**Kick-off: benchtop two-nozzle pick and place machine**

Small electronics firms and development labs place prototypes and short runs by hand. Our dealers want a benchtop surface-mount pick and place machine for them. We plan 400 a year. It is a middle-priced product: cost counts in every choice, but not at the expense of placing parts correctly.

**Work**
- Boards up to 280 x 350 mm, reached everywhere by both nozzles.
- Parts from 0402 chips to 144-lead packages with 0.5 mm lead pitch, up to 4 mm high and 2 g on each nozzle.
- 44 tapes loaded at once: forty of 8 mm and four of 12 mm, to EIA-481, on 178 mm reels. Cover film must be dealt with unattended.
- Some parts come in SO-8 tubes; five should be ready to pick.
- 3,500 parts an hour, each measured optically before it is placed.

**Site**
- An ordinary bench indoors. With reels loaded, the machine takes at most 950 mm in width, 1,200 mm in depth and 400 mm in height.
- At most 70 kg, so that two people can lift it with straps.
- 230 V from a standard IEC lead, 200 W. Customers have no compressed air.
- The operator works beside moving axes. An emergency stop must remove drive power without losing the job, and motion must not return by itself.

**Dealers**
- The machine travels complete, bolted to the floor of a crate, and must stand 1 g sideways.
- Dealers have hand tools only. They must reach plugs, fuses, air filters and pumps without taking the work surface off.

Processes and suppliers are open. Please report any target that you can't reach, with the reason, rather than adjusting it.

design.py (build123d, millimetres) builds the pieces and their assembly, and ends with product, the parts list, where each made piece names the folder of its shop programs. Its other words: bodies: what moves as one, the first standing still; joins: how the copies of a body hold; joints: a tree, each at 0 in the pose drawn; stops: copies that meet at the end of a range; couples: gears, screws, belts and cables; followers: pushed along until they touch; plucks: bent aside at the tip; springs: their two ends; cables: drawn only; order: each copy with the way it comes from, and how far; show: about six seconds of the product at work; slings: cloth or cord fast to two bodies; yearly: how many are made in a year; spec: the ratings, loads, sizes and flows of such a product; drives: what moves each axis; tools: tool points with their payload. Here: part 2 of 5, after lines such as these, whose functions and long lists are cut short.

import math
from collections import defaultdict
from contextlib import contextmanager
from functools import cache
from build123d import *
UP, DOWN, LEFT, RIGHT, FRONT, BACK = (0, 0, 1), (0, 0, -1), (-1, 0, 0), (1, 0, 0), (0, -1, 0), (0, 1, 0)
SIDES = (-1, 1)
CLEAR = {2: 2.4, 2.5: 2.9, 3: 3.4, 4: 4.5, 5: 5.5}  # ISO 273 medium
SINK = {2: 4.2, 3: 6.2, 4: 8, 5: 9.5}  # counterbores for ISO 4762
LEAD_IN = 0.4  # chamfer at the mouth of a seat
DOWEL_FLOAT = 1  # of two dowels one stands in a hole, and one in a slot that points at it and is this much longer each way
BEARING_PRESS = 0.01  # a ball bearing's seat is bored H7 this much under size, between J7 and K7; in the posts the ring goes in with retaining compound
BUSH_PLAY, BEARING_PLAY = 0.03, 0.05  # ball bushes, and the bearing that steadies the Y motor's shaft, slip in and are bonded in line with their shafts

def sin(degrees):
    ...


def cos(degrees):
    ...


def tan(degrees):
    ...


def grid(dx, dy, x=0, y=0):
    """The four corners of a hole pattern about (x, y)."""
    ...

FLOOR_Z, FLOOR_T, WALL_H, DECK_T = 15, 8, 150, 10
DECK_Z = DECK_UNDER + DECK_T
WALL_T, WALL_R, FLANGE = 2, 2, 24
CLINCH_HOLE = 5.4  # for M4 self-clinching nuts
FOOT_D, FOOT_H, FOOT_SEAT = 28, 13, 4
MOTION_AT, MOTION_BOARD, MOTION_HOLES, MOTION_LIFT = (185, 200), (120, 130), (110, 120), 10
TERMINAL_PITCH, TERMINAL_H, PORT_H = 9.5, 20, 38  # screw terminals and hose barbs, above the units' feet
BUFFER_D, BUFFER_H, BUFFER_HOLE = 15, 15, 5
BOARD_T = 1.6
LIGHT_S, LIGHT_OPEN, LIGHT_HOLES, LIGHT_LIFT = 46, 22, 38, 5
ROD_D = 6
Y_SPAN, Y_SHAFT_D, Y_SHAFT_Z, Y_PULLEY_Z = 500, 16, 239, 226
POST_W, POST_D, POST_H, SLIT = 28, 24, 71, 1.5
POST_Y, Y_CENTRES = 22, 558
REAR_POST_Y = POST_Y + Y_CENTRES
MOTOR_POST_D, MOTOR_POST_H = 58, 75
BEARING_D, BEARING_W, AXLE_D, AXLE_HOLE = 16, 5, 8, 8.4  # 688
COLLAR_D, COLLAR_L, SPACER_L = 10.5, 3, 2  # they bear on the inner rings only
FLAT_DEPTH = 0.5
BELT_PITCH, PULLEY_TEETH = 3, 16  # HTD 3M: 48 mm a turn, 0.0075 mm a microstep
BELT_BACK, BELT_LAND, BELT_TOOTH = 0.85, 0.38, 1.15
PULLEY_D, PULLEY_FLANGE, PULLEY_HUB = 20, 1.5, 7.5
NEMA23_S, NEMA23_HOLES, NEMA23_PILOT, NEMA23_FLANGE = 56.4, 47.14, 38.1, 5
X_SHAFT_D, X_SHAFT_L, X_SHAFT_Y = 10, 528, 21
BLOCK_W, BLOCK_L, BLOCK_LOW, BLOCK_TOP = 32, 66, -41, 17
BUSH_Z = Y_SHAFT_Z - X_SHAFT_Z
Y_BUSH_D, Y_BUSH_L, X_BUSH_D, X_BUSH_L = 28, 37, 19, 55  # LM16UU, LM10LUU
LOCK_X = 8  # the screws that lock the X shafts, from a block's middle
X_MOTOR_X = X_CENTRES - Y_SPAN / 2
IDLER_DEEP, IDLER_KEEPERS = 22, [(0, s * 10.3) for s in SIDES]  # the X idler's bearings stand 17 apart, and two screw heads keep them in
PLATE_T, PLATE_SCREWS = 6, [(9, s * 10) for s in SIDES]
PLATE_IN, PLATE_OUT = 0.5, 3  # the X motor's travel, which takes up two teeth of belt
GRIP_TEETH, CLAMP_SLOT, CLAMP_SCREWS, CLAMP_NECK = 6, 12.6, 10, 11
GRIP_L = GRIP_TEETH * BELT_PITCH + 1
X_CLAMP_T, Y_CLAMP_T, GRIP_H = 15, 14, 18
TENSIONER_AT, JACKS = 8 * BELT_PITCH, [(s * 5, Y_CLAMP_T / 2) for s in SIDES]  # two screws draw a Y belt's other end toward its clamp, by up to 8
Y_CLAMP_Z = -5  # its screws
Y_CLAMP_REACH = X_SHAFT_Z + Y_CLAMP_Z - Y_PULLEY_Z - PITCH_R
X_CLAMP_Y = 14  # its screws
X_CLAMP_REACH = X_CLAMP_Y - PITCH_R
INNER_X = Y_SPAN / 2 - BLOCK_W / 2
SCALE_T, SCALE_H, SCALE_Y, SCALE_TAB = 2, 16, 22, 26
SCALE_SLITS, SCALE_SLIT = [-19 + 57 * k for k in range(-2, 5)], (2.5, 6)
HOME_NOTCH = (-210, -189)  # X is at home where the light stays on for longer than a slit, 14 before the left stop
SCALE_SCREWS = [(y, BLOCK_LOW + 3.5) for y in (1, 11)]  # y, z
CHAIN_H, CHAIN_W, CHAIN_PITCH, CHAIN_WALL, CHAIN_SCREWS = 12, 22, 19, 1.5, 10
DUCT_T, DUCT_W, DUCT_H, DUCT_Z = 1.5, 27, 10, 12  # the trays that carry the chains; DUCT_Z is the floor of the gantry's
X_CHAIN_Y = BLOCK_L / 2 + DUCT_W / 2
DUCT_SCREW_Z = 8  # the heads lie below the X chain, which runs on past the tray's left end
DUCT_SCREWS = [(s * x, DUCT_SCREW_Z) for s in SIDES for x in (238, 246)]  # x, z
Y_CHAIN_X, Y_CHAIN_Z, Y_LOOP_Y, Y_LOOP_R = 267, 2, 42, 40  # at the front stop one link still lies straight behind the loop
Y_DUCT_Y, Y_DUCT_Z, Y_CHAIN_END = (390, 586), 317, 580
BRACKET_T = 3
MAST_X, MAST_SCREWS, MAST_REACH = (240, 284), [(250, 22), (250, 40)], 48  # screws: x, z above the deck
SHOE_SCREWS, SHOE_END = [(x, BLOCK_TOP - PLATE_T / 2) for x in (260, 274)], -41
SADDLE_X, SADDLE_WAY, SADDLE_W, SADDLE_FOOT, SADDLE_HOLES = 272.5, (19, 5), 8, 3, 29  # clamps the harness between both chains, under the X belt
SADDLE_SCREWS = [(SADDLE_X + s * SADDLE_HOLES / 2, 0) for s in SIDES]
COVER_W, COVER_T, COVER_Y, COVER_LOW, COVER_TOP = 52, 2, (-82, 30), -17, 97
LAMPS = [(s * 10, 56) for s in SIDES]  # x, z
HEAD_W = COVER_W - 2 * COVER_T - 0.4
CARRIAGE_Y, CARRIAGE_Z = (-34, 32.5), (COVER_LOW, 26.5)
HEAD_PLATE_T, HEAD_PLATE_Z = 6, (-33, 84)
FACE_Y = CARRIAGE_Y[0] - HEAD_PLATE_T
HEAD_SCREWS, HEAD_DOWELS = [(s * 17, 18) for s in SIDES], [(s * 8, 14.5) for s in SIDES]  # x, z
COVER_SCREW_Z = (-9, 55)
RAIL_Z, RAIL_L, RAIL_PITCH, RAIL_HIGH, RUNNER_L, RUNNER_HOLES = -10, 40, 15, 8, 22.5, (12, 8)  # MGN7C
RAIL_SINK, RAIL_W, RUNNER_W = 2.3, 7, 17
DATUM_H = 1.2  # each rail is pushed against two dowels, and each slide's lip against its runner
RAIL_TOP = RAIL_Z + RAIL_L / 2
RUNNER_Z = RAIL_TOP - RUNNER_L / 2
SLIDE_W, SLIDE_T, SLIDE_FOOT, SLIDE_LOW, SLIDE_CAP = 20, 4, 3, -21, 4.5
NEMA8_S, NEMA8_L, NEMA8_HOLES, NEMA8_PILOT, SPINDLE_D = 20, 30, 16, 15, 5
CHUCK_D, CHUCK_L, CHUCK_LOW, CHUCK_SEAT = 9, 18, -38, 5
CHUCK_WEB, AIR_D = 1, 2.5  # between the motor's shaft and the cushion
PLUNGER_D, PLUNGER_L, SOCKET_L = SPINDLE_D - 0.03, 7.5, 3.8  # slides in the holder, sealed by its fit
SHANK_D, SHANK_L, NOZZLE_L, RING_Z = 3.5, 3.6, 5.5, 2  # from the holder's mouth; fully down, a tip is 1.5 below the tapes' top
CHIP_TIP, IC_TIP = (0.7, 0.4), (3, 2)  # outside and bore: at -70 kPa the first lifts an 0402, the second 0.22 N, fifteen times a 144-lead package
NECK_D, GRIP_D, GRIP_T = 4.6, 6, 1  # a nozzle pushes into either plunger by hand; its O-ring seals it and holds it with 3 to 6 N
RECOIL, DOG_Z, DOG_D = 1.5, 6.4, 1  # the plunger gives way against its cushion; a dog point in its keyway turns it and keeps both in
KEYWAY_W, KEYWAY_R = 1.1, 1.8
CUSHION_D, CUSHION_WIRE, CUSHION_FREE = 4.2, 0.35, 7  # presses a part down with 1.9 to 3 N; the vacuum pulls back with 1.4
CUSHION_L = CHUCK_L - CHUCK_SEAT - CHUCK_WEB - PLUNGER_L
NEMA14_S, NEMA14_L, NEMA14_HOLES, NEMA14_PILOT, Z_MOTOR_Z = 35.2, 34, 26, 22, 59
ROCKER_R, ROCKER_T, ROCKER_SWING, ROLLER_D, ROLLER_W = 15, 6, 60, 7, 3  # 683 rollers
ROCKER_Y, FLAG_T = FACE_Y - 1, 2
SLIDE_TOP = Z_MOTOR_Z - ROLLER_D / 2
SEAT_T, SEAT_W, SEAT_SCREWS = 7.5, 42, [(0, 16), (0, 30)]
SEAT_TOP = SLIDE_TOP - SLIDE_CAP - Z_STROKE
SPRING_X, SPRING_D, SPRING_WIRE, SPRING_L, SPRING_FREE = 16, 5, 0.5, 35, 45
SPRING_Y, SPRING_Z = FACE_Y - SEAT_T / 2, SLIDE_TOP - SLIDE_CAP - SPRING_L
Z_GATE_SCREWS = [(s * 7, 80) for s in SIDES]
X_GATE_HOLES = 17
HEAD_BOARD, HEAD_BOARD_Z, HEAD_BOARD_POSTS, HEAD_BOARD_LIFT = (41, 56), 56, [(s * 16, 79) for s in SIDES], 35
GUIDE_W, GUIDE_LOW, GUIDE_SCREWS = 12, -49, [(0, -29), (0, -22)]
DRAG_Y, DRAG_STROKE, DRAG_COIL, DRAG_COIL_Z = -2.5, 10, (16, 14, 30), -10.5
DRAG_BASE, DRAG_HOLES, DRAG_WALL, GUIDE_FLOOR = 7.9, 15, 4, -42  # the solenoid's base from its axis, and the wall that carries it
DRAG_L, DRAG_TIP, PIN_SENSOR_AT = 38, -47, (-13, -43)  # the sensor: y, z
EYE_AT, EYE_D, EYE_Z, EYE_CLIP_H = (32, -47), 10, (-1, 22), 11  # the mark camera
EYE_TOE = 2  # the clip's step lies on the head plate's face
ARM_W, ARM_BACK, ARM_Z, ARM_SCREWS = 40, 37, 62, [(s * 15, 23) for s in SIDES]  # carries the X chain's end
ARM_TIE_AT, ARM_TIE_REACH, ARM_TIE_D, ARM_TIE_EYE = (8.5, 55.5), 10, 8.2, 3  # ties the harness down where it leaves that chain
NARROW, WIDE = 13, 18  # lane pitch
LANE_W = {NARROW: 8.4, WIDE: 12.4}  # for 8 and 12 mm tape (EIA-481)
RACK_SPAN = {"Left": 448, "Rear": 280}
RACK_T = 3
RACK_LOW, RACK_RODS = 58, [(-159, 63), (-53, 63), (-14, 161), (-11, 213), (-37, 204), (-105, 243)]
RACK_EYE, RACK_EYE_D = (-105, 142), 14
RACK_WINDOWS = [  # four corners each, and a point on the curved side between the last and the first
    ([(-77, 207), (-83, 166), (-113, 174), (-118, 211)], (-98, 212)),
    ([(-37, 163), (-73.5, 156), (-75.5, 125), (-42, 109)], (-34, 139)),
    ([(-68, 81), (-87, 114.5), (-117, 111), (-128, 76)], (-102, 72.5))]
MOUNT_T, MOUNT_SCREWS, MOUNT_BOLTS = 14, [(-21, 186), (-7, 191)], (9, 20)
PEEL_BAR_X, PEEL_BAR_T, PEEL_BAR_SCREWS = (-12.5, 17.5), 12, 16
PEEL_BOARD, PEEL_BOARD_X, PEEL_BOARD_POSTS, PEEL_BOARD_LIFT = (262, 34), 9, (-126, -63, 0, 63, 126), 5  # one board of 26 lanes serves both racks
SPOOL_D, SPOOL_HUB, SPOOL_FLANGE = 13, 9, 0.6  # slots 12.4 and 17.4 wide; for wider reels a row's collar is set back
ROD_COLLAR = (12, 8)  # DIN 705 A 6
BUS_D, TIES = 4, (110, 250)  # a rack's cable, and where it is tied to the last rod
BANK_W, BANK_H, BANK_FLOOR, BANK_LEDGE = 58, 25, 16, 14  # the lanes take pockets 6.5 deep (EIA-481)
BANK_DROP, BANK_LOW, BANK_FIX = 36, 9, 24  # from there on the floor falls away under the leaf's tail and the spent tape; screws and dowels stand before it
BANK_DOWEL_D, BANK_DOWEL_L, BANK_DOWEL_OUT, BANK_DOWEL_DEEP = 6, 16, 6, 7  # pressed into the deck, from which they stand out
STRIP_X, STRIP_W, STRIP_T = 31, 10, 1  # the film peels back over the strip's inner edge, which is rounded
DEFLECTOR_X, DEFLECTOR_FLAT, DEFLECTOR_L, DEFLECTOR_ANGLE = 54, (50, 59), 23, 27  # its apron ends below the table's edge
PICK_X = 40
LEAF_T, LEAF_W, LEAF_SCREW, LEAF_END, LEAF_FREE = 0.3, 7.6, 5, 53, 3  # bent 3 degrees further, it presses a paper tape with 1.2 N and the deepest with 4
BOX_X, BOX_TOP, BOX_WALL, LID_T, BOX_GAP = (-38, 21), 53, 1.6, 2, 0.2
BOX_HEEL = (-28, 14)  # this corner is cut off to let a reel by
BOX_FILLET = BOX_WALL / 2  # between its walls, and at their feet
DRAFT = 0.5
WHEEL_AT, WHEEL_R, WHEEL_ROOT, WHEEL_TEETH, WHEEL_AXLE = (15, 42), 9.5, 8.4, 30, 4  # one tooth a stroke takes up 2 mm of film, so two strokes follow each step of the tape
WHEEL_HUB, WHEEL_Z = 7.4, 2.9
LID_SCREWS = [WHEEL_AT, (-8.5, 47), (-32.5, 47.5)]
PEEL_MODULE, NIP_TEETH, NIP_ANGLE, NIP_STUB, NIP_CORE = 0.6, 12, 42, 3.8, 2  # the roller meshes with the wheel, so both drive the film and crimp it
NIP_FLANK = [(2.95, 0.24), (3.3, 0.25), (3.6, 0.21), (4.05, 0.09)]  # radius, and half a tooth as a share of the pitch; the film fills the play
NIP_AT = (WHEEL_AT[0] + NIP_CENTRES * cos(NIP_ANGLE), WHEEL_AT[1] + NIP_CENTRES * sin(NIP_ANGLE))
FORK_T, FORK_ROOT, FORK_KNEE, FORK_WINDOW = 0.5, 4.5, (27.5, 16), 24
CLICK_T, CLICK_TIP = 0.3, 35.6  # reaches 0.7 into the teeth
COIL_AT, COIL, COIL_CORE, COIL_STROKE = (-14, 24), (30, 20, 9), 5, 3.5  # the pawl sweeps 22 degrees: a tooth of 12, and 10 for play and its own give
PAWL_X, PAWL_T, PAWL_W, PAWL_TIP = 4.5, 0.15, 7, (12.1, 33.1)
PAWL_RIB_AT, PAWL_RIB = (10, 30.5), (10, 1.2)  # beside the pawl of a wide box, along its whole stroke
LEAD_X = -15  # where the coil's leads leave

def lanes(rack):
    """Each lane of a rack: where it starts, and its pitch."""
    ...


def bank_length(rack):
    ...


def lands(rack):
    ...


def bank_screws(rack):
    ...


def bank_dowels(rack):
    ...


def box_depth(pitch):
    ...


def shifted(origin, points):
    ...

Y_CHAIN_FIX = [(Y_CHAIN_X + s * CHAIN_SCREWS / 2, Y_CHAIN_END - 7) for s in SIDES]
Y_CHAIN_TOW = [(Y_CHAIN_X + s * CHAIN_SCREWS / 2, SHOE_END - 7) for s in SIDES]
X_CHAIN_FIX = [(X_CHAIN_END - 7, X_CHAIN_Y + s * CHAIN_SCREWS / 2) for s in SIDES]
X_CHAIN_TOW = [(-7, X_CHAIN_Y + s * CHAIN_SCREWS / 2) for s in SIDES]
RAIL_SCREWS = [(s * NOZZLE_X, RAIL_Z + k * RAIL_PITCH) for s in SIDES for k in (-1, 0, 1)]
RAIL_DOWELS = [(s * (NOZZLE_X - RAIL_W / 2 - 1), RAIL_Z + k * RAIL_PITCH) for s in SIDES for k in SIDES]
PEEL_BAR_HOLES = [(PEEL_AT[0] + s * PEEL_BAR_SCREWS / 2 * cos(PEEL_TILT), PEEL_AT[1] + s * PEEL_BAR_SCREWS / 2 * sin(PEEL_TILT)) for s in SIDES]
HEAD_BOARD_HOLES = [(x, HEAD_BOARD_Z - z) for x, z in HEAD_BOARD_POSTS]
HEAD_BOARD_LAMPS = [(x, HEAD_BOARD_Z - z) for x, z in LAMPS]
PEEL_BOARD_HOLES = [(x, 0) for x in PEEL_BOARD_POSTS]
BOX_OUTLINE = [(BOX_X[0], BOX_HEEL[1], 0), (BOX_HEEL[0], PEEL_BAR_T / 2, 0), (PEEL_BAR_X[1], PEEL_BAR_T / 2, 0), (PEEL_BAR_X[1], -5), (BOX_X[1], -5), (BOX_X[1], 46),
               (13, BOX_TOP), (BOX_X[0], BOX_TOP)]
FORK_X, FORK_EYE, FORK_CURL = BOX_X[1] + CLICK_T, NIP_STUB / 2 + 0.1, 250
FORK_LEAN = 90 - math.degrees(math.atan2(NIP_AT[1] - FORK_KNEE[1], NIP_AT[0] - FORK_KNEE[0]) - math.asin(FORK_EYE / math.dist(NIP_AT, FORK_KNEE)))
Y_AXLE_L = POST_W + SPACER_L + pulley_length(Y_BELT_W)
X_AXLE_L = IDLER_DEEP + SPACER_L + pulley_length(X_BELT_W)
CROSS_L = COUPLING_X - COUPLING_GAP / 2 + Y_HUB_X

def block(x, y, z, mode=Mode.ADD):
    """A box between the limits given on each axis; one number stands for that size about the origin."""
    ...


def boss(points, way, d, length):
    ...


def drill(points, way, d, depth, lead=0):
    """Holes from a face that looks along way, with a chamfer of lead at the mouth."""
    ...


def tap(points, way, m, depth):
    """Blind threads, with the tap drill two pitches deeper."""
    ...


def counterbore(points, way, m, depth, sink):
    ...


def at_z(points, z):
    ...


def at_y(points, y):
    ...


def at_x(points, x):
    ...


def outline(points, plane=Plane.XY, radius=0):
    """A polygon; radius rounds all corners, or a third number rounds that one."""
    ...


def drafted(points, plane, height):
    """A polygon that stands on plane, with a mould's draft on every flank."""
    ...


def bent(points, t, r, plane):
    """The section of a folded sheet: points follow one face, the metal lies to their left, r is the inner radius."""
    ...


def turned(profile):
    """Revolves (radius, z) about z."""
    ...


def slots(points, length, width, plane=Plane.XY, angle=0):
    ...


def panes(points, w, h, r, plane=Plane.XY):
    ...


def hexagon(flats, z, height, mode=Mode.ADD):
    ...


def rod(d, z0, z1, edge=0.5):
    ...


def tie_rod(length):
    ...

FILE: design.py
def guide_shaft(d, length):
    with BuildPart() as shaft:
        rod(d, -length / 2, length / 2, 0.8)
    return shaft.part


def make_y_shaft():
    return guide_shaft(Y_SHAFT_D, Y_CENTRES + POST_D)


def make_x_shaft():
    return guide_shaft(X_SHAFT_D, X_SHAFT_L)


def flat(z0, z1, d=AXLE_D):
    """The flat that a set screw bears on, toward +x."""
    block((d / 2 - FLAT_DEPTH, d), d, (z0, z1), Mode.SUBTRACT)


def idler_axle(length, hub):
    """Its collar bears on an inner ring at z = 0; hub is where the pulley's set screw sits."""
    with BuildPart() as axle:
        rod(AXLE_D, -1, length)
        turned([(0, -COLLAR_L), (COLLAR_D / 2 - 1, -COLLAR_L), (COLLAR_D / 2, 1 - COLLAR_L), (COLLAR_D / 2, 0), (0, 0)])
        flat(hub - 3, hub + 3)
    return axle.part


def make_y_axle():
    return idler_axle(Y_AXLE_L + 0.5, Y_AXLE_L - PULLEY_HUB / 2)


def make_x_axle():
    return idler_axle(X_AXLE_L, IDLER_DEEP + SPACER_L + PULLEY_HUB / 2)


def make_cross_shaft():
    with BuildPart() as shaft:
        rod(AXLE_D, 0, CROSS_L)
        flat(CROSS_L - PULLEY_HUB, CROSS_L)
    return shaft.part


def make_spacer():
    return sleeve(COLLAR_D, AXLE_D + 0.1, SPACER_L)


def make_idler_spacer():
    return sleeve(COLLAR_D, AXLE_D + 0.1, IDLER_DEEP - 2 * BEARING_W)


def belt_grip(teeth, across, thick):
    """Seats on z = 0, which shuts the slot; the belt's pitch line lies on x, and its back toward +y."""
    length = teeth * BELT_PITCH + 1
    block(length, across, (0, thick))
    block(length, (-BELT_LAND, BELT_BACK), (0, CLAMP_SLOT), Mode.SUBTRACT)
    drill([(BELT_PITCH * (k + 0.5 - teeth / 2), -BELT_LAND - 0.2, 0) for k in range(teeth)], DOWN, 2.1, CLAMP_SLOT)


def clamp_screws(reach, thick):
    counterbore([(s * CLAMP_SCREWS / 2, reach, thick) for s in SIDES], UP, 3, thick, thick - CLAMP_NECK)


def make_y_belt_clamp():
    with BuildPart() as clamp:
        belt_grip(GRIP_TEETH, (-GRIP_H / 2, Y_CLAMP_REACH + 4.5), Y_CLAMP_T)
        clamp_screws(Y_CLAMP_REACH, Y_CLAMP_T)
        drill(at_x(JACKS, GRIP_L / 2), RIGHT, 3, GRIP_L)
    return clamp.part


def make_belt_tensioner():
    with BuildPart() as grip:
        belt_grip(GRIP_TEETH, GRIP_H, Y_CLAMP_T)
        drill(at_x(JACKS, GRIP_L / 2), RIGHT, CLEAR[3], GRIP_L)
    return grip.part


def make_x_belt_clamp():
    """Takes both ends of the belt."""
    with BuildPart() as clamp:
        belt_grip(2 * GRIP_TEETH, (-3.2, X_CLAMP_REACH + 4.5), X_CLAMP_T)
        clamp_screws(X_CLAMP_REACH, X_CLAMP_T)
    return clamp.part


def make_chain_mast():
    """Its origin lies on the deck, on the motor post's rear face, at x = 0."""
    with BuildPart() as mast:
        top = Y_DUCT_Z - DUCT_T - DECK_Z
        extrude(bent([(BRACKET_T, 12), (BRACKET_T, top), (-MAST_REACH, top)], BRACKET_T, BRACKET_T, Plane.YZ.offset(MAST_X[0])), MAST_X[1] - MAST_X[0])
        extrude(outline([(262, 0), (290, 0), (290, 108), (262, 80)], Plane.XZ), -BRACKET_T, mode=Mode.SUBTRACT)
        drill(at_y(MAST_SCREWS, BRACKET_T), BACK, CLEAR[4], BRACKET_T)
        extrude(slots([(Y_CHAIN_X, -14)], 24, 12, Plane.XY.offset(top)), -BRACKET_T, mode=Mode.SUBTRACT)
        drill([(x, y - REAR_POST_Y - MOTOR_POST_D / 2, top) for x, y in Y_CHAIN_FIX], UP, 3, BRACKET_T)
    return mast.part


def trough(plane, length, walls):
    half = DUCT_W / 2
    extrude(bent([(-half, walls[0]), (-half, -DUCT_T), (half, -DUCT_T), (half, walls[1])], DUCT_T, DUCT_T, plane), length)


def make_y_chain_tray():
    with BuildPart() as tray:
        trough(Plane.XZ.offset(-Y_DUCT_Y[1]), Y_DUCT_Y[1] - Y_DUCT_Y[0], (DUCT_H, DUCT_H))
        drill([(x - Y_CHAIN_X, y, 0) for x, y in Y_CHAIN_FIX], UP, CLEAR[3], DUCT_T)
    return tray.part


# ================================================================ gantry
def block_body(side):
    """An end block; side is the way that its outer face looks along x."""
    outer = side * BLOCK_W / 2
    block(BLOCK_W, BLOCK_L, (BLOCK_LOW, BLOCK_TOP))
    for s in SIDES:
        drill([(0, s * BLOCK_L / 2, BUSH_Z)], (0, s, 0), Y_BUSH_D + BUSH_PLAY, BLOCK_L / 2, LEAD_IN)
    drill([(-outer, s * X_SHAFT_Y, 0) for s in SIDES], (-side, 0, 0), X_SHAFT_D, BLOCK_W, LEAD_IN)
    drill([(-LOCK_X, s * X_SHAFT_Y, BLOCK_TOP) for s in SIDES], UP, 4, BLOCK_TOP)
    tap([(outer, s * CLAMP_SCREWS / 2, Y_CLAMP_Z) for s in SIDES], (side, 0, 0), 3, 6)
    tap(at_x(SCALE_SCREWS, -outer), (-side, 0, 0), 3, 5)
    tap([(x - side * Y_SPAN / 2, BLOCK_L / 2, z) for x, z in DUCT_SCREWS if x * side > 0], BACK, 3, 5.5)


def make_left_block():
    with BuildPart() as end:
        block_body(-1)
        drill([(0, 0, BLOCK_TOP)], UP, BEARING_D - BEARING_PRESS, IDLER_DEEP, 0.3)
        drill([(0, 0, BLOCK_TOP)], UP, 12, IDLER_DEEP + COLLAR_L + 0.5)
        tap(at_z(IDLER_KEEPERS, BLOCK_TOP), UP, 3, 7)
    return end.part


def make_right_block():
    with BuildPart() as end:
        block_body(1)
        block((0, BLOCK_W), BLOCK_L, (BLOCK_TOP - PLATE_T, BLOCK_TOP), Mode.SUBTRACT)
        tap(at_z(PLATE_SCREWS, BLOCK_TOP - PLATE_T), UP, 4, 9)
    return end.part


def make_motor_plate():
    """Its origin is the motor's axis; it slides on the right block to tighten the X belt."""
    with BuildPart() as plate:
        root = Y_SPAN / 2 - X_MOTOR_X
        extrude(outline([(root + PLATE_IN, -BLOCK_L / 2), (NEMA23_S / 2, -BLOCK_L / 2, 2), (NEMA23_S / 2, BLOCK_L / 2, 2), (root + PLATE_IN, BLOCK_L / 2)]), PLATE_T)
        drill([(0, 0, 0)], DOWN, NEMA23_PILOT + 0.1, PLATE_T)
        drill(at_z(grid(NEMA23_HOLES, NEMA23_HOLES), 0), DOWN, 4, PLATE_T)
        drill(at_z(shifted((-X_MOTOR_X, 0), SADDLE_SCREWS), 0), DOWN, 3, PLATE_T)
        extrude(slots(shifted((root + (PLATE_IN - PLATE_OUT) / 2, 0), PLATE_SCREWS), CLEAR[4] + PLATE_IN + PLATE_OUT, CLEAR[4]), PLATE_T, mode=Mode.SUBTRACT)
        tap([(x - X_MOTOR_X, -BLOCK_L / 2, PLATE_T / 2) for x, _ in SHOE_SCREWS], FRONT, 3, 7)
    return plate.part


def make_chain_shoe():
    with BuildPart() as shoe:
        low, face = Y_CHAIN_Z - CHAIN_H / 2 - BRACKET_T, -BLOCK_L / 2
        extrude(bent([(SHOE_END - 16, low), (face, low), (face, BLOCK_TOP + 2)], BRACKET_T, BRACKET_T, Plane.YZ), CHAIN_W / 2 + 0.5, both=True)
        drill([(x - Y_CHAIN_X, face, z) for x, z in SHOE_SCREWS], BACK, CLEAR[3], BRACKET_T)
        drill([(x - Y_CHAIN_X, y, low) for x, y in Y_CHAIN_TOW], DOWN, 3, BRACKET_T)
    return shoe.part


def make_scale_bar():
    """Ties the blocks together; a light barrier on the head finds its home notch, and checks the count at each slit."""
    with BuildPart() as bar:
        back = SCALE_Y + SCALE_T / 2
        extrude(bent([(INNER_X, back - SCALE_TAB), (INNER_X, back), (-INNER_X, back), (-INNER_X, back - SCALE_TAB)], SCALE_T, SCALE_T, Plane.XY), SCALE_H)
        for ends in [HOME_NOTCH] + [(x - SCALE_SLIT[0] / 2, x + SCALE_SLIT[0] / 2) for x in SCALE_SLITS]:
            block(ends, (0, back), (SCALE_H - SCALE_SLIT[1], SCALE_H), Mode.SUBTRACT)
        drill([(INNER_X, y, z - BLOCK_LOW) for y, z in SCALE_SCREWS], RIGHT, CLEAR[3], 2 * INNER_X)
    return bar.part


def make_x_chain_tray():
    with BuildPart() as tray:
        end, wall, low = INNER_X - 3, BLOCK_TOP - DUCT_Z + 3, DUCT_SCREW_Z - DUCT_Z - 4
        trough(Plane.YZ.offset(-end), 2 * end, (wall, wall))
        for s in SIDES:
            ear = [(s * (end - 1), DUCT_T), (s * (end + 3), DUCT_T), (s * (end + 3), low), (s * (end + 19), low, 2), (s * (end + 19), wall, 2), (s * (end - 1), wall)]
            extrude(outline(ear, Plane.XZ.offset(DUCT_W / 2)), -DUCT_T)
        drill([(x, -DUCT_W / 2, z - DUCT_Z) for x, z in DUCT_SCREWS], FRONT, CLEAR[3], DUCT_T)
        drill([(x, y - X_CHAIN_Y, 0) for x, y in X_CHAIN_FIX], UP, CLEAR[3], DUCT_T)
    return tray.part


# ================================================================ head
def make_carriage():
    with BuildPart() as carriage:
        low, top = CARRIAGE_Z
        block(HEAD_W, CARRIAGE_Y, CARRIAGE_Z)
        drill([(HEAD_W / 2, s * X_SHAFT_Y, 0) for s in SIDES], RIGHT, X_BUSH_D + BUSH_PLAY, HEAD_W, LEAD_IN)
        extrude(panes([(0, 0)], 34, 20, 5.5, Plane.XY.offset(top)), low - top, mode=Mode.SUBTRACT)  # room for the drag pin's solenoid
        tap(at_y(HEAD_SCREWS, CARRIAGE_Y[0]), FRONT, 4, 10)
        drill(at_y(HEAD_DOWELS, CARRIAGE_Y[0]), FRONT, 3.0, 8)
        tap(at_z([(s * CLAMP_SCREWS / 2, X_CLAMP_Y) for s in SIDES] + ARM_SCREWS, top), UP, 3, 7)
        tap([(0, SCALE_Y + s * X_GATE_HOLES / 2, low) for s in SIDES], DOWN, 2, 4.5)
    return carriage.part


def make_head_plate():
    with BuildPart() as plate:
        low, top = HEAD_PLATE_Z
        half = [(14, low), (19, low + 5), (19, COVER_LOW - 4), (HEAD_W / 2, COVER_LOW), (HEAD_W / 2, top - 13), (19, top)]
        extrude(outline(half + [(-x, z) for x, z in half[::-1]], Plane.XZ), -HEAD_PLATE_T)
        drill([(0, 0, Z_MOTOR_Z)], FRONT, NEMA14_PILOT + 0.1, HEAD_PLATE_T)
        counterbore(at_y(grid(NEMA14_HOLES, NEMA14_HOLES, 0, Z_MOTOR_Z) + GUIDE_SCREWS, 0), FRONT, 3, HEAD_PLATE_T, 3)
        counterbore(at_y(HEAD_SCREWS, 0), FRONT, 4, HEAD_PLATE_T, 4)
        drill(at_y(HEAD_DOWELS[:1] + SEAT_SCREWS + HEAD_BOARD_POSTS, 0), FRONT, 3, HEAD_PLATE_T)
        extrude(slots(HEAD_DOWELS[1:], 3 + 2 * DOWEL_FLOAT, 3, Plane.XZ), -HEAD_PLATE_T, mode=Mode.SUBTRACT)
        drill(at_y(RAIL_SCREWS + RAIL_DOWELS + Z_GATE_SCREWS, 0), FRONT, 2, HEAD_PLATE_T)
        for s in SIDES:
            heights = COVER_SCREW_Z + ((sum(EYE_Z) / 2,) if s > 0 else ())
            tap([(s * HEAD_W / 2, HEAD_PLATE_T / 2, z) for z in heights], (s, 0, 0), 3, 7)
    return plate.part


def nozzle_slide(side):
    """Its origin is the nozzle's axis, at the X shafts' height."""
    with BuildPart() as slide:
        front, back = NEMA8_S / 2 + 0.5, NEMA8_S / 2 + 0.5 + SLIDE_T
        cap, seat = SLIDE_TOP - SLIDE_CAP, SLIDE_LOW + SLIDE_FOOT
        profile = [(-NEMA8_S / 2 - 0.5, SLIDE_LOW), (back, SLIDE_LOW), (back, cap), (back + SEAT_T - 0.5, cap), (back + SEAT_T - 0.5, SLIDE_TOP),
                   (front, SLIDE_TOP), (front, seat), (-NEMA8_S / 2 - 0.5, seat)]
        extrude(outline(profile, Plane.YZ), SLIDE_W / 2, both=True)
        block((-side * SLIDE_W, -side * 4.25), (front, back + SEAT_T), (cap, SLIDE_TOP), Mode.SUBTRACT)  # clears the rocker's hub
        block((side * RUNNER_W / 2, side * SLIDE_W / 2), (back, back + DATUM_H), (SLIDE_LOW, RAIL_TOP - 0.5))
        drill([(0, 0, SLIDE_LOW)], DOWN, NEMA8_PILOT + 0.1, SLIDE_FOOT)
        drill(at_z(grid(NEMA8_HOLES, NEMA8_HOLES), SLIDE_LOW), DOWN, 2.2, SLIDE_FOOT)
        counterbore(at_y(grid(*RUNNER_HOLES, 0, RUNNER_Z), front), FRONT, 2, SLIDE_T, 2)
    return slide.part


def make_left_slide():
    return nozzle_slide(-1)


def make_right_slide():
    return nozzle_slide(1)


def make_spring_seat():
    """Guides both return springs, and stops the slides at both ends."""
    with BuildPart() as seat:
        block(SEAT_W, (-SEAT_T, 0), (RAIL_TOP, SEAT_TOP))
        drill([(s * SPRING_X, -SEAT_T / 2, SEAT_TOP) for s in SIDES], UP, SPRING_D + 0.5, SEAT_TOP - SPRING_Z)
        counterbore(at_y(SEAT_SCREWS, -SEAT_T), FRONT, 3, SEAT_T, 3.2)
    return seat.part


def coil_spring(d, wire, length):
    with BuildPart() as spring:
        boss([(0, 0, 0)], UP, d, length)
        drill([(0, 0, 0)], DOWN, d - 2 * wire, length)
    return spring.part


def make_return_spring():
    return coil_spring(SPRING_D, SPRING_WIRE, SPRING_L)


def make_rocker():
    """Turns about z; the flag points to +y and the rollers sit on top."""
    with BuildPart() as rocker:
        half = [(ROCKER_R + 3, -3, 2.9), (ROCKER_R + 3, 3, 2.9), (7, 3, 2.5), (1.5, 8, 2.5), (1.5, 16.5, 0.5)]
        lower = [(-6, -3, 2.5), (-3, -5.5, 2), (3, -5.5, 2), (6, -3, 2.5)]
        extrude(outline(half + [(-x, y, r) for x, y, r in half[::-1]] + lower), ROCKER_T)
        block(ROCKER_R, (9, 17), (0, ROCKER_T - FLAG_T), Mode.SUBTRACT)
        boss([(s * ROCKER_R, 0, ROCKER_T) for s in SIDES], UP, 4.2, 1)
        drill([(s * ROCKER_R, 0, 0) for s in SIDES], DOWN, 3, ROCKER_T + 1)
        drill([(0, 0, 0)], DOWN, 5, ROCKER_T)
        drill([(0, -5.5, ROCKER_T / 2)], FRONT, 3, 5.5)
    return rocker.part


def make_nozzle_holder():
    with BuildPart() as chuck:
        r = CHUCK_D / 2
        turned([(0, 0), (r - 1.2, 0), (r, 1.2), (r, CHUCK_L - 0.3), (r - 0.3, CHUCK_L), (0, CHUCK_L)])
        drill([(0, 0, 0)], DOWN, AIR_D, CHUCK_L)
        drill([(0, 0, 0)], DOWN, SPINDLE_D, PLUNGER_L + CUSHION_L, 0.2)
        drill([(0, 0, CHUCK_L)], UP, SPINDLE_D, CHUCK_SEAT, 0.3)
        drill(at_y([(0, CHUCK_L - CHUCK_SEAT / 2), (0, DOG_Z)], r), BACK, 2, r)
    return chuck.part


def make_nozzle_plunger():
    with BuildPart() as plunger:
        rod(PLUNGER_D, 0, PLUNGER_L, 0.15)
        drill([(0, 0, 0)], DOWN, 1.2, PLUNGER_L)
        drill([(0, 0, 0)], DOWN, SHANK_D, SOCKET_L, 0.3)
        length = DOG_D + RECOIL + 0.1
        extrude(slots([(0, DOG_Z + (DOG_D - length) / 2)], length, KEYWAY_W, Plane.XZ.offset(-KEYWAY_R), 90), -PLUNGER_D, mode=Mode.SUBTRACT)
    return plunger.part


def nozzle(tip, bore):
    """Butts on the plunger's end, z = 0; its grip meets the holder's mouth when the cushion has given way."""
    with BuildPart() as body:
        r, grip = SHANK_D / 2 - 0.02, -RECOIL - GRIP_T
        turned([(0, -NOZZLE_L), (tip / 2, -NOZZLE_L), (tip / 2, 1 - NOZZLE_L), (1.8, grip), (GRIP_D / 2, grip), (GRIP_D / 2, -RECOIL), (NECK_D / 2, -RECOIL), (NECK_D / 2, 0), (r, 0),
                (r, RING_Z - 0.55), (1.1, RING_Z - 0.55), (1.1, RING_Z + 0.55), (r, RING_Z + 0.55), (r, SHANK_L - 0.2), (r - 0.2, SHANK_L), (0, SHANK_L)])
        drill([(0, 0, SHANK_L)], UP, 1.2, SHANK_L + NOZZLE_L - 2.5)
        drill([(0, 0, -NOZZLE_L)], DOWN, bore, 2.5)
    return body.part


def make_chip_nozzle():
    return nozzle(*CHIP_TIP)


def make_ic_nozzle():
    return nozzle(*IC_TIP)


def make_cushion_spring():
    return coil_spring(CUSHION_D, CUSHION_WIRE, CUSHION_L)


def make_pin_guide():
    """Its rear wall rises into the carriage, and carries the solenoid."""
    with BuildPart() as guide:
        base, top = DRAG_Y + DRAG_BASE, COVER_LOW - 1
        front, back, crown = base - DRAG_COIL[1] - 1, base + DRAG_WALL, DRAG_COIL_Z + DRAG_HOLES / 2 + 5
        profile = [(CARRIAGE_Y[0], top), (CARRIAGE_Y[0], -34), (-20, GUIDE_LOW), (back, GUIDE_LOW), (back, crown), (base, crown),
                   (base, GUIDE_FLOOR, 3.5), (front, GUIDE_FLOOR, 3.5), (front, top)]
        extrude(outline(profile, Plane.YZ), GUIDE_W / 2, both=True)
        drill([(0, DRAG_Y, GUIDE_LOW)], DOWN, 2.05, GUIDE_FLOOR - GUIDE_LOW)
        tap(at_y(GUIDE_SCREWS, CARRIAGE_Y[0]), FRONT, 3, 8)
        counterbore([(0, back, DRAG_COIL_Z + s * DRAG_HOLES / 2) for s in SIDES], BACK, 3, DRAG_WALL, 1.5)
        drill([(GUIDE_W / 2, *PIN_SENSOR_AT)], RIGHT, 2, GUIDE_W)
    return guide.part


def make_drag_pin():
    """The tip enters the tape's 1.5 sprocket holes; the top is bonded into the plunger."""
    with BuildPart() as pin:
        turned([(0, 0), (0.35, 0), (0.65, 0.6), (0.65, 2), (1, 3), (1, DRAG_L - 0.3), (0.7, DRAG_L), (0, DRAG_L)])
    return pin.part


def make_camera_clip():
    """Its origin is the camera's axis."""
    with BuildPart() as clip:
        seat, back = HEAD_W / 2 - EYE_AT[0], CARRIAGE_Y[0] - EYE_AT[1] - 0.3
        toe = [(seat, FACE_Y - EYE_AT[1]), (seat - EYE_TOE, FACE_Y - EYE_AT[1]), (seat - EYE_TOE, -8)]
        extrude(outline([(6.5, -8, 5), (6.5, 5.5, 4), (-2, 6.5, 2.5), (-2, back), (seat, back), *toe]), EYE_CLIP_H / 2, both=True)
        drill([(0, 0, EYE_CLIP_H / 2)], UP, EYE_D, EYE_CLIP_H)
        drill([(-2, FACE_Y + HEAD_PLATE_T / 2 - EYE_AT[1], 0)], RIGHT, CLEAR[3], -2 - seat)
        drill([(8, FACE_Y + HEAD_PLATE_T / 2 - EYE_AT[1], 0)], RIGHT, SINK[3], 10)
        drill([(0, -8, 0)], FRONT, 3, 8)
    return clip.part


def make_chain_arm():
    with BuildPart() as arm:
        back, foot = ARM_BACK, CARRIAGE_Z[1]
        line = [(ARM_SCREWS[0][1] - 4, foot), (back, foot), (back, ARM_Z - BRACKET_T), (X_CHAIN_Y + CHAIN_W / 2 + 4, ARM_Z - BRACKET_T)]
        extrude(bent(line, BRACKET_T, BRACKET_T, Plane.YZ), ARM_W / 2, both=True)
        drill(at_z(ARM_SCREWS, foot), DOWN, CLEAR[3], BRACKET_T)
        drill(at_z(X_CHAIN_TOW + [ARM_TIE_AT], ARM_Z), UP, 3, BRACKET_T)
    return arm.part


def arch(width, low, plane):
    with BuildSketch(plane) as sketch:
        centre = COVER_TOP - COVER_W / 2
        with BuildLine():
            Polyline((-width / 2, centre), (-width / 2, low), (width / 2, low), (width / 2, centre))
            ThreePointArc((width / 2, centre), (0, centre + width / 2), (-width / 2, centre))
        make_face()
    return sketch.sketch


def cover_room(low=COVER_LOW - 2):
    """The cover's inside: it narrows toward the front, and just meets the head plate's sides."""
    with BuildPart() as room:
        front, back = COVER_Y
        extrude(arch(HEAD_W + 2 * (back - FACE_Y) * tan(DRAFT), low, Plane.XZ.offset(-back)), back - front - COVER_T, taper=DRAFT)
        fillet(room.edges().group_by(Axis.Y)[0].sort_by(Axis.Z)[1:], COVER_T / 4)
    return room.part

def make_head_cover():
    with BuildPart() as cover:
        front, back = COVER_Y
        extrude(arch(COVER_W, COVER_LOW, Plane.XZ.offset(-back)), back - front)
        fillet(cover.edges().group_by(Axis.Y)[0].sort_by(Axis.Z)[1:], 1.5)
        add(cover_room(), mode=Mode.SUBTRACT)
        cut = [(CARRIAGE_Y[0] + 2, COVER_LOW), (back, COVER_LOW), (back, 42), (CARRIAGE_Y[0] + 2, 42, 6)]
        extrude(outline(cut, Plane.YZ), COVER_W, both=True, mode=Mode.SUBTRACT)  # for shafts and belt
        middle = sum(EYE_Z) / 2
        block((0, COVER_W), (EYE_AT[1] - 8.5, 0), (middle - EYE_CLIP_H / 2 - 0.5, middle + EYE_CLIP_H / 2 + 0.5), Mode.SUBTRACT)
        drill(at_y(LAMPS, front), FRONT, 3.5, COVER_T)
        drill([(COVER_W / 2, FACE_Y + HEAD_PLATE_T / 2, z) for z in COVER_SCREW_Z], RIGHT, CLEAR[3], COVER_W)
    return cover.part


# ================================================================ racks
def make_rack_plate():
    with BuildPart() as plate:
        with BuildSketch(Plane.XZ) as side:
            with BuildLine():
                Polyline((-136, 314), (-190, 263))
                ThreePointArc((-190, 263), (-154, 175), (-170, 95))
                Polyline((-170, 95), (-170, RACK_LOW), (-52, RACK_LOW))
                ThreePointArc((-52, RACK_LOW), (-18, 83), (-2, 120))
                Line((-2, 120), (-2, 219))
                ThreePointArc((-2, 219), (-72, 262), (-136, 314))
            make_face()
            for corner, r in (((-136, 314), 6), ((-190, 263), 5), ((-170, 95), 20), ((-170, RACK_LOW), 7), ((-2, 219), 3)):
                fillet(side.vertices().sort_by_distance((*corner, 0))[0], r)
        extrude(amount=-RACK_T)
        for corners, bulge in RACK_WINDOWS:
            with BuildSketch(Plane.XZ) as window:
                with BuildLine():
                    Polyline(*corners)
                    ThreePointArc(corners[-1], bulge, corners[0])
                make_face()
                fillet(window.vertices(), 5)
            extrude(amount=RACK_T, both=True, mode=Mode.SUBTRACT)
        drill(at_y([RACK_EYE], 0), FRONT, RACK_EYE_D, RACK_T)
        drill(at_y(RACK_RODS, 0), FRONT, CLEAR[3], RACK_T)
        drill(at_y(MOUNT_SCREWS + PEEL_BAR_HOLES, 0), FRONT, CLEAR[4], RACK_T)
    return plate.part


def make_rack_mount():
    """Its origin is the deck's upper edge, which its step hooks over."""
    with BuildPart() as mount:
        extrude(outline([(-26, 1, 2), (-21, -4, 2), (0, -4), (0, 0), (25, 0), (25, 19, 1), (-12, 19, 2), (-26, 10, 2)], Plane.XZ), MOUNT_T / 2, both=True)
        drill([(x, -MOUNT_T / 2, z - DECK_Z) for x, z in MOUNT_SCREWS], FRONT, 4, MOUNT_T)
        counterbore([(x, 0, 19) for x in MOUNT_BOLTS], UP, 4, 19, 8)
    return mount.part


def make_left_rod():
    return tie_rod(RACK_SPAN["Left"] - 2 * RACK_T)


def make_rear_rod():
    return tie_rod(RACK_SPAN["Rear"] - 2 * RACK_T)


def peel_bar(rack):
    """Lies as the peel boxes do: the lanes follow each other toward -z."""
    with BuildPart() as bar:
        ends = (-RACK_T, RACK_T - RACK_SPAN[rack])
        block(PEEL_BAR_X, PEEL_BAR_T, ends)
        for z, way in zip(ends, (UP, DOWN)):
            tap([(s * PEEL_BAR_SCREWS / 2, 0, z) for s in SIDES], way, 4, 6.5)
        tap([(PEEL_BAR_X[1], 0, -start - pitch / 2) for start, pitch in lanes(rack)], RIGHT, 3, 5)
        tap([(PEEL_BOARD_X, -PEEL_BAR_T / 2, y - RACK_SPAN[rack] / 2) for y in PEEL_BOARD_POSTS], FRONT, 3, 7)
    return bar.part


def make_left_peel_bar():
    return peel_bar("Left")


def make_rear_peel_bar():
    return peel_bar("Rear")


def make_reel_roller():
    """A reel's rim runs on the hub, and the flange parts it from the next; a spacer widens it for 12 mm tape."""
    with BuildPart() as roller:
        length = NARROW
        turned([(0, 0), (SPOOL_D / 2, 0), (SPOOL_D / 2, SPOOL_FLANGE), (SPOOL_HUB / 2, SPOOL_FLANGE), (SPOOL_HUB / 2 - length * tan(DRAFT), length), (0, length)])
        with Locations((0, 0, length / 2)):
            Cone(ROD_D / 2 + 0.1, ROD_D / 2 + 0.1 + length * tan(DRAFT), length, mode=Mode.SUBTRACT)
    return roller.part


def peel_body(pitch):
    with BuildPart() as body:
        (x0, x1), y0, w, r = BOX_X, PEEL_BAR_T / 2, BOX_WALL, BOX_FILLET
        lug, depth, heel = PEEL_BAR_X[1], box_depth(pitch), BOX_HEEL
        extrude(outline(BOX_OUTLINE, radius=0.8), w)
        floor, rim = Plane.XY.offset(w), body.faces().sort_by(Axis.Z)[-1].outer_wire()
        walls = [
            [(LEAD_X + 2, y0), (lug, y0), (lug, -5), (x1, -5), (x1, 28), (x1 - w, 28), (x1 - w, y0 + w, r), (LEAD_X + 2, y0 + w)],
            [(LEAD_X - 2, y0), (LEAD_X - 2, y0 + w), (heel[0] + w / 3, y0 + w, r), (x0 + w, heel[1] + w / 2, r), (x0 + w, BOX_TOP - w, r), (6, BOX_TOP - w), (6, BOX_TOP),
             (x0, BOX_TOP), (x0, heel[1]), (heel[0], y0)]]
        for wall in walls:
            add(drafted(wall, floor, depth - w))
        inside = max(body.faces().filter_by(Plane.XY).filter_by_position(Axis.Z, w, w), key=lambda face: face.area)
        feet = inside.edges().filter_by(lambda edge: edge.length > 2 * w and Vertex(edge @ 0.5).distance_to(rim) > w / 2)
        fillet(feet, r)
        for sx, sy in grid(2, 2):  # four corners hold the coil
            cx, cy = COIL_AT[0] + sx * COIL[0] / 2, COIL_AT[1] + sy * COIL[1] / 2
            add(drafted([(cx + sx * a, cy + sy * b) for a, b in ((0, 0), (0, -2), (1.2, -2), (1.2, 1.2), (-3, 1.2), (-3, 0))], floor, depth - w))
        for x in (COIL_AT[0] - 4, COIL_AT[0] + 4):  # and two ribs lift it to the lid
            extrude(panes([(x, COIL_AT[1])], 1.2, COIL[1] - 3, 0.4, floor), depth - w - COIL[2], taper=DRAFT)
        if pitch == WIDE:  # this rib and the lid keep the pawl from turning with its round plunger, as floor and lid do in a narrow box
            extrude(panes([PAWL_RIB_AT], *PAWL_RIB, 0.4, floor), depth - w - COIL[2], taper=DRAFT)
        with Locations(*at_z(LID_SCREWS, (depth + w) / 2)):
            Cone(WHEEL_AXLE / 2, WHEEL_AXLE / 2 - (depth - w) * tan(DRAFT), depth - w)
        boss([(*WHEEL_AT, w)], UP, WHEEL_HUB - 1, WHEEL_Z - 0.2 - w)
        drill(at_z(LID_SCREWS, depth), UP, 1.6, 6)
        middle = (pitch - BOX_GAP) / 2
        extrude(outline([(-1.7, middle - 1.7, 1.6), (1.7, middle - 1.7, 1.6), (1.8, depth), (-1.8, depth)], Plane.YZ.offset(lug - 1)), 6, mode=Mode.SUBTRACT)
    return body.part


def make_peel_body():
    return peel_body(NARROW)


def make_wide_peel_body():
    return peel_body(WIDE)


def make_peel_lid():
    with BuildPart() as lid:
        extrude(outline(BOX_OUTLINE, radius=0.8), LID_T)
        drill(at_z(LID_SCREWS, LID_T), UP, 2.2, LID_T, 0.9)
    return lid.part


def peel_wheel(pitch):
    """Its teeth grip the film and take the pawl; the web lies on z = 0."""
    with BuildPart() as wheel:
        width, step = pitch - 6, 360 / WHEEL_TEETH
        flank = ((WHEEL_ROOT, 0.12), (WHEEL_R, 0.36), (WHEEL_R, 0.64), (WHEEL_ROOT, 0.88))
        add(drafted([(r * cos(step * (k + f)), r * sin(step * (k + f))) for k in range(WHEEL_TEETH) for r, f in flank], Plane.XY, width))
        lean = width * tan(DRAFT)
        revolve(outline([(WHEEL_HUB / 2, 2), (6.8, 2), (6.8 + lean, width), (WHEEL_HUB / 2 - lean, width)], Plane.XZ), Axis.Z, mode=Mode.SUBTRACT)
        boss([(0, 0, width)], UP, WHEEL_HUB - 1, 0.7)
        with Locations((0, 0, (width + 0.7) / 2)):  # tapers as its axle does
            Cone(WHEEL_AXLE / 2 + 0.1, WHEEL_AXLE / 2 + 0.1 - (width + 0.7) * tan(DRAFT), width + 0.7, mode=Mode.SUBTRACT)
    return wheel.part


def make_peel_wheel():
    return peel_wheel(NARROW)


def make_wide_peel_wheel():
    return peel_wheel(WIDE)


def nip_roller(pitch):
    with BuildPart() as roller:
        end, face, step = (pitch - 1) / 2, (pitch - 6) / 2, 360 / NIP_TEETH
        tooth = [(r, 0.5 - half) for r, half in NIP_FLANK] + [(r, 0.5 + half) for r, half in NIP_FLANK[::-1]]
        add(drafted([(r * cos(step * (k + f)), r * sin(step * (k + f))) for k in range(NIP_TEETH) for r, f in tooth], Plane.XY, face))
        mirror(about=Plane.XY)
        rod(NIP_STUB, -end, end, 0.1)
        deep = 2 * end - BOX_WALL
        with Locations((0, 0, deep / 2 - end)):  # cored out
            Cone(NIP_CORE / 2, NIP_CORE / 2 - deep * tan(DRAFT), deep, mode=Mode.SUBTRACT)
    return roller.part


def make_nip_roller():
    return nip_roller(NARROW)


def make_wide_nip_roller():
    return nip_roller(WIDE)


def nip_fork(pitch):
    """A forked leaf spring that presses the roller on the wheel; the film runs up between its arms. Drawn with straight legs."""
    with BuildPart() as fork:
        width, gap = pitch - 1, pitch - 5.6
        touch = (NIP_AT[0] + FORK_EYE * cos(FORK_LEAN), NIP_AT[1] - FORK_EYE * sin(FORK_LEAN))
        extrude(bent([touch, FORK_KNEE, (FORK_X, FORK_ROOT), (FORK_X, -5)], FORK_T, 4 * FORK_T, Plane.XY), width / 2, both=True)
        eye = Plane(origin=(*NIP_AT, 0), x_dir=(cos(FORK_LEAN), -sin(FORK_LEAN), 0), z_dir=(-sin(FORK_LEAN), -cos(FORK_LEAN), 0))
        revolve(outline(grid(FORK_T, width, FORK_EYE + FORK_T / 2)[:2] + grid(FORK_T, width, FORK_EYE + FORK_T / 2)[:1:-1], eye), Axis((*NIP_AT, 0), UP), FORK_CURL)
        block((0, 40), (FORK_WINDOW, 60), gap, Mode.SUBTRACT)
        drill([(FORK_X, 0, 0)], LEFT, CLEAR[3], FORK_T)
    return fork.part


def make_click():
    """A flat leaf under the fork's foot; a tooth that would turn back butts on its end."""
    with BuildPart() as click:
        block((BOX_X[1], FORK_X), (-5, CLICK_TIP), PAWL_W)
        drill([(BOX_X[1], 0, 0)], LEFT, CLEAR[3], CLICK_T)
    return click.part


def make_nip_fork():
    return nip_fork(NARROW)


def make_wide_nip_fork():
    return nip_fork(WIDE)


def make_pawl():
    with BuildPart() as pawl:
        extrude(bent([PAWL_TIP, (PAWL_X, COIL_AT[1] + 3.5), (PAWL_X, COIL_AT[1] - 3)], PAWL_T, 4 * PAWL_T, Plane.XY), PAWL_W / 2, both=True)
        drill([(PAWL_X, COIL_AT[1], 0)], LEFT, 2.2, PAWL_T)
    return pawl.part


# ================================================================ tape banks
def tape_bank(rack):
    with BuildPart() as bank:
        block((0, BANK_W), (0, bank_length(rack)), (0, BANK_FLOOR))
        edges = [0] + [v for start, pitch in lanes(rack) for v in (start + (pitch - LANE_W[pitch]) / 2, start + (pitch + LANE_W[pitch]) / 2)] + [bank_length(rack)]
        with BuildSketch(Plane.XY.offset(BANK_FLOOR)):
            for a, b in zip(edges[::2], edges[1::2]):
                with Locations(((BANK_W + BANK_LEDGE) / 2, (a + b) / 2)):
                    Rectangle(BANK_W - BANK_LEDGE, b - a)
        extrude(amount=BANK_H - BANK_FLOOR)
        for start, pitch in lanes(rack):
            extrude(panes([(BANK_DROP + BANK_W / 2, start + pitch / 2)], BANK_W, LANE_W[pitch], 3.2, Plane.XY.offset(BANK_LOW)), BANK_H, mode=Mode.SUBTRACT)
        tap([(x, y, BANK_H) for x in (STRIP_X, DEFLECTOR_X) for y in lands(rack)], UP, 2.5, 6)
        tap([(LEAF_SCREW, start + pitch / 2, BANK_FLOOR) for start, pitch in lanes(rack)], UP, 2.5, 6.5)
        tap(at_z(bank_screws(rack), 0), DOWN, 5, 9)
        drill(at_z(bank_dowels(rack)[:1], 0), DOWN, BANK_DOWEL_D, BANK_DOWEL_DEEP)
        extrude(slots(bank_dowels(rack)[1:], BANK_DOWEL_D + 2 * DOWEL_FLOAT, BANK_DOWEL_D, angle=90), BANK_DOWEL_DEEP, mode=Mode.SUBTRACT)
    return bank.part


def make_left_bank():
    return tape_bank("Left")


def make_rear_bank():
    return tape_bank("Rear")


def cover_strip(rack):
    with BuildPart() as strip:
        extrude(panes([(0, bank_length(rack) / 2)], STRIP_W, bank_length(rack), 1), STRIP_T)
        drill([(0, y, 0) for y in lands(rack)], DOWN, CLEAR[2.5], STRIP_T)
    return strip.part


def make_left_strip():
    return cover_strip("Left")


def make_rear_strip():
    return cover_strip("Rear")


def deflector(rack):
    """Holds the tapes down behind the pick points, and turns them under the table."""
    with BuildPart() as plate:
        start, knee = DEFLECTOR_FLAT
        line = [(start, 0), (knee, 0), (knee + DEFLECTOR_L * cos(DEFLECTOR_ANGLE), -DEFLECTOR_L * sin(DEFLECTOR_ANGLE))]
        extrude(bent(line, STRIP_T, 2 * STRIP_T, Plane.XZ), -bank_length(rack))
        drill([(DEFLECTOR_X, y, 0) for y in lands(rack)], DOWN, CLEAR[2.5], STRIP_T)
    return plate.part


def make_left_deflector():
    return deflector("Left")


def make_rear_deflector():
    return deflector("Rear")


def make_tape_leaf():
    """Lifts the tape against strip and deflector; its edge is cut back where the drag pin comes down."""
    with BuildPart() as leaf:
        high = BANK_H - BANK_FLOOR - LEAF_T
        extrude(bent([(1, 0), (12, 0), (BANK_DROP, high), (LEAF_END, high)], LEAF_T, 4 * LEAF_T, Plane.XZ), LEAF_W / 2, both=True)
        block((PICK_X - 2, BANK_W), (1.2, LEAF_W), (0, BANK_H), Mode.SUBTRACT)
        drill([(LEAF_SCREW, 0, 0)], DOWN, CLEAR[2.5], LEAF_T)
    return leaf.part


# ================================================================ circuit boards, bare
def bare_board(size, holes, d=3.2):
    extrude(panes([(0, 0)], *size, 3), BOARD_T)
    drill(at_z(holes, 0), DOWN, d, BOARD_T)


def make_motion_board():
    with BuildPart() as board:
        bare_board(MOTION_BOARD, grid(*MOTION_HOLES))
    return board.part


def make_head_board():
    with BuildPart() as board:
        bare_board(HEAD_BOARD, HEAD_BOARD_HOLES)
        drill([(x + s * 1.27, y, 0) for x, y in HEAD_BOARD_LAMPS for s in SIDES], DOWN, 0.9, BOARD_T)
    return board.part


def make_peeler_board():
    with BuildPart() as board:
        bare_board(PEEL_BOARD, PEEL_BOARD_HOLES)
    return board.part


def make_light_board():
    with BuildPart() as board:
        bare_board((LIGHT_S, LIGHT_S), grid(LIGHT_HOLES, LIGHT_HOLES))
        extrude(panes([(0, 0)], LIGHT_OPEN, LIGHT_OPEN, 2), BOARD_T, mode=Mode.SUBTRACT)
    return board.part


# ================================================================ standard fasteners
KEY = {2: 1.5, 2.5: 2, 3: 2.5, 4: 3, 5: 4}  # hexagon key of ISO 4762; button and countersunk heads take one size less
SMALL_KEY = {2: 1.3, 2.5: 1.5, 3: 2, 4: 2.5, 5: 3}


def shank(m, length, top=0):
    return [(m / 2, top), (m / 2, 0.12 * m - length), (0.38 * m, -length), (0, -length)]


def cap_screw(m, length):  # ISO 4762
    with BuildPart() as screw:
        r = {2: 3.8, 2.5: 4.5, 3: 5.5, 4: 7, 5: 8.5}[m] / 2
        turned([(0, m), (r - 0.1 * m, m), (r, 0.9 * m), (r, 0)] + shank(m, length))
        hexagon(KEY[m], 0.45 * m, m, Mode.SUBTRACT)
    return screw.part


def button_screw(m, length):  # ISO 7380
    with BuildPart() as screw:
        r, high = 0.95 * m, 0.55 * m
        turned([(0, high), (0.55 * r, high, 0.45 * m), (r, 0.2 * high), (r, 0)] + shank(m, length))
        hexagon(SMALL_KEY[m], 0.4 * high, m, Mode.SUBTRACT)
    return screw.part


def countersunk_screw(m, length):  # ISO 10642
    with BuildPart() as screw:
        turned([(0, 0), (1.12 * m, 0)] + shank(m, length, -0.62 * m))
        hexagon(SMALL_KEY[m], -0.44 * m, m, Mode.SUBTRACT)
    return screw.part


def set_screw(m, length):  # ISO 4026
    with BuildPart() as screw:
        turned([(0, 0)] + shank(m, length))
        hexagon(m / 2, -0.5 * m, m, Mode.SUBTRACT)
    return screw.part


def make_dog_screw():  # ISO 4028
    with BuildPart() as screw:
        turned([(0, 0), (1, 0), (1, -2.1), (0.8, -2.3), (DOG_D / 2, -2.3), (DOG_D / 2, -3), (0, -3)])
        hexagon(0.9, -0.8, 1, Mode.SUBTRACT)
    return screw.part


def make_thumb_screw():  # DIN 653 M3 x 10
    with BuildPart() as screw:
        turned([(0, 2.5), (5.7, 2.5), (6, 2.2), (6, 0.3), (5.7, 0)] + shank(3, 10))
    return screw.part


def make_lid_screw():
    with BuildPart() as screw:
        turned([(0, 0), (1.9, 0)] + shank(2, 6, -1))
        block(2, 0.5, (-0.8, 0), Mode.SUBTRACT)
        block(0.5, 2, (-0.8, 0), Mode.SUBTRACT)
    return screw.part


def nut(m, flats, high):
    with BuildPart() as body:
        hexagon(flats, 0, high)
        drill([(0, 0, 0)], DOWN, m, high)
    return body.part


def sleeve(d, bore, length):
    with BuildPart() as body:
        boss([(0, 0, 0)], UP, d, length)
        drill([(0, 0, 0)], DOWN, bore, length)
    return body.part


def disc(d, length):
    with BuildPart() as body:
        boss([(0, 0, 0)], UP, d, length)
    return body.part


def dowel(d, length):  # ISO 2338
    with BuildPart() as pin:
        rod(d, 0, length, 0.1 * d)
    return pin.part


def standoff(length):
    """M3, with a stud of 6 below."""
    with BuildPart() as post:
        hexagon(5.5, 0, length)
        boss([(0, 0, 0)], DOWN, 3, 6)
        drill([(0, 0, length)], UP, 3, 7)
    return post.part


def make_clinch_nut():
    with BuildPart() as body:
        turned([(2, -0.9), (CLINCH_HOLE / 2, -0.9), (CLINCH_HOLE / 2, 0), (3.95, 0), (3.95, 2), (2, 2)])
    return body.part


def make_rod_collar():
    with BuildPart() as collar:
        rod(ROD_COLLAR[0], 0, ROD_COLLAR[1], 0.3)
        drill([(0, 0, 0)], DOWN, ROD_D, ROD_COLLAR[1])
        drill([(ROD_COLLAR[0] / 2, 0, ROD_COLLAR[1] / 2)], RIGHT, 4, ROD_COLLAR[0] / 2)
    return collar.part


def make_cable_tie():
    """Closed round a rod at the origin and the cable beside it."""
    with BuildPart() as tie:
        rounds = [((0, 0, 0), ROD_D), (((ROD_D + BUS_D) / 2, 0, 0), BUS_D + 0.4)]
        for at, d in rounds:
            boss([at], UP, d + 2, 2.5)
        block((3, 7), (2, 6.5), (-1, 3.5))
        for at, d in rounds:
            drill([(at[0], 0, 3.5)], UP, d, 4.5)
    return tie.part


def make_harness_clamp():
    """Its foam lining, which the cables squeeze flat, is left out."""
    with BuildPart() as clamp:
        w, high = SADDLE_WAY
        block(SADDLE_HOLES + 6, SADDLE_W, (0, SADDLE_FOOT))
        block(w + 3, SADDLE_W, (0, high + 1.5))
        block(w, SADDLE_W, (0, high), Mode.SUBTRACT)
        drill([(s * SADDLE_HOLES / 2, 0, 0) for s in SIDES], DOWN, CLEAR[3], SADDLE_FOOT)
    return clamp.part


def make_harness_tie():
    """Its eye lies at the origin, and its strap is closed round the harness in front of it."""
    with BuildPart() as tie:
        loop = [(1.25, -ARM_TIE_REACH, ARM_TIE_D / 2 + 1)]
        block(7, (ARM_TIE_D / 2 - ARM_TIE_REACH, 3.5), (0, ARM_TIE_EYE))
        boss(loop, LEFT, ARM_TIE_D + 2, 2.5)
        drill(loop, RIGHT, ARM_TIE_D, 2.5)
        drill([(0, 0, 0)], DOWN, CLEAR[3], ARM_TIE_EYE)
    return tie.part


def make_nozzle_ring():
    with BuildPart() as ring:
        Torus(1.5, 0.4)
    return ring.part


# ================================================================ bought units in the base
def make_foot():
    with BuildPart() as foot:
        turned([(2.65, 0), (FOOT_D / 2, 0), (FOOT_D / 2 - 1.5, -FOOT_H, 3), (5.5, -FOOT_H), (5.5, -FOOT_SEAT), (2.65, -FOOT_SEAT)])
    return foot.part


def buffer(stud):
    with BuildPart() as mount:
        boss([(0, 0, 0)], UP, BUFFER_D, BUFFER_H)
        boss([(0, 0, 0)], DOWN, 4, stud)
        drill([(0, 0, BUFFER_H)], UP, 4, BUFFER_HOLE)
    return mount.part


def grommet(hole, bore):
    with BuildPart() as ring:
        r = hole / 2
        turned([(bore / 2, 1.5), (r + 1.5, 1.5, 1), (r + 1.5, 0), (r, 0), (r, -WALL_T), (r + 0.8, -WALL_T), (r - 0.5, -WALL_T - 1.5), (bore / 2, -WALL_T - 1.5)])
    return ring.part


def cable_sleeve(hole):
    """Lines a hole in the deck; its collar lies on top."""
    with BuildPart() as liner:
        r = hole / 2
        turned([(r - 1, 1), (r + 0.8, 1), (r + 0.8, 0), (r + 0.15, 0), (r + 0.15, -DECK_T), (r - 1, -DECK_T)])
    return liner.part


def terminals(size, count):
    """The screws in a supply's terminal strip, at its +y end."""
    return [(TERMINAL_PITCH * (k - (count - 1) / 2), size[1] / 2 - 8, TERMINAL_H) for k in range(count)]
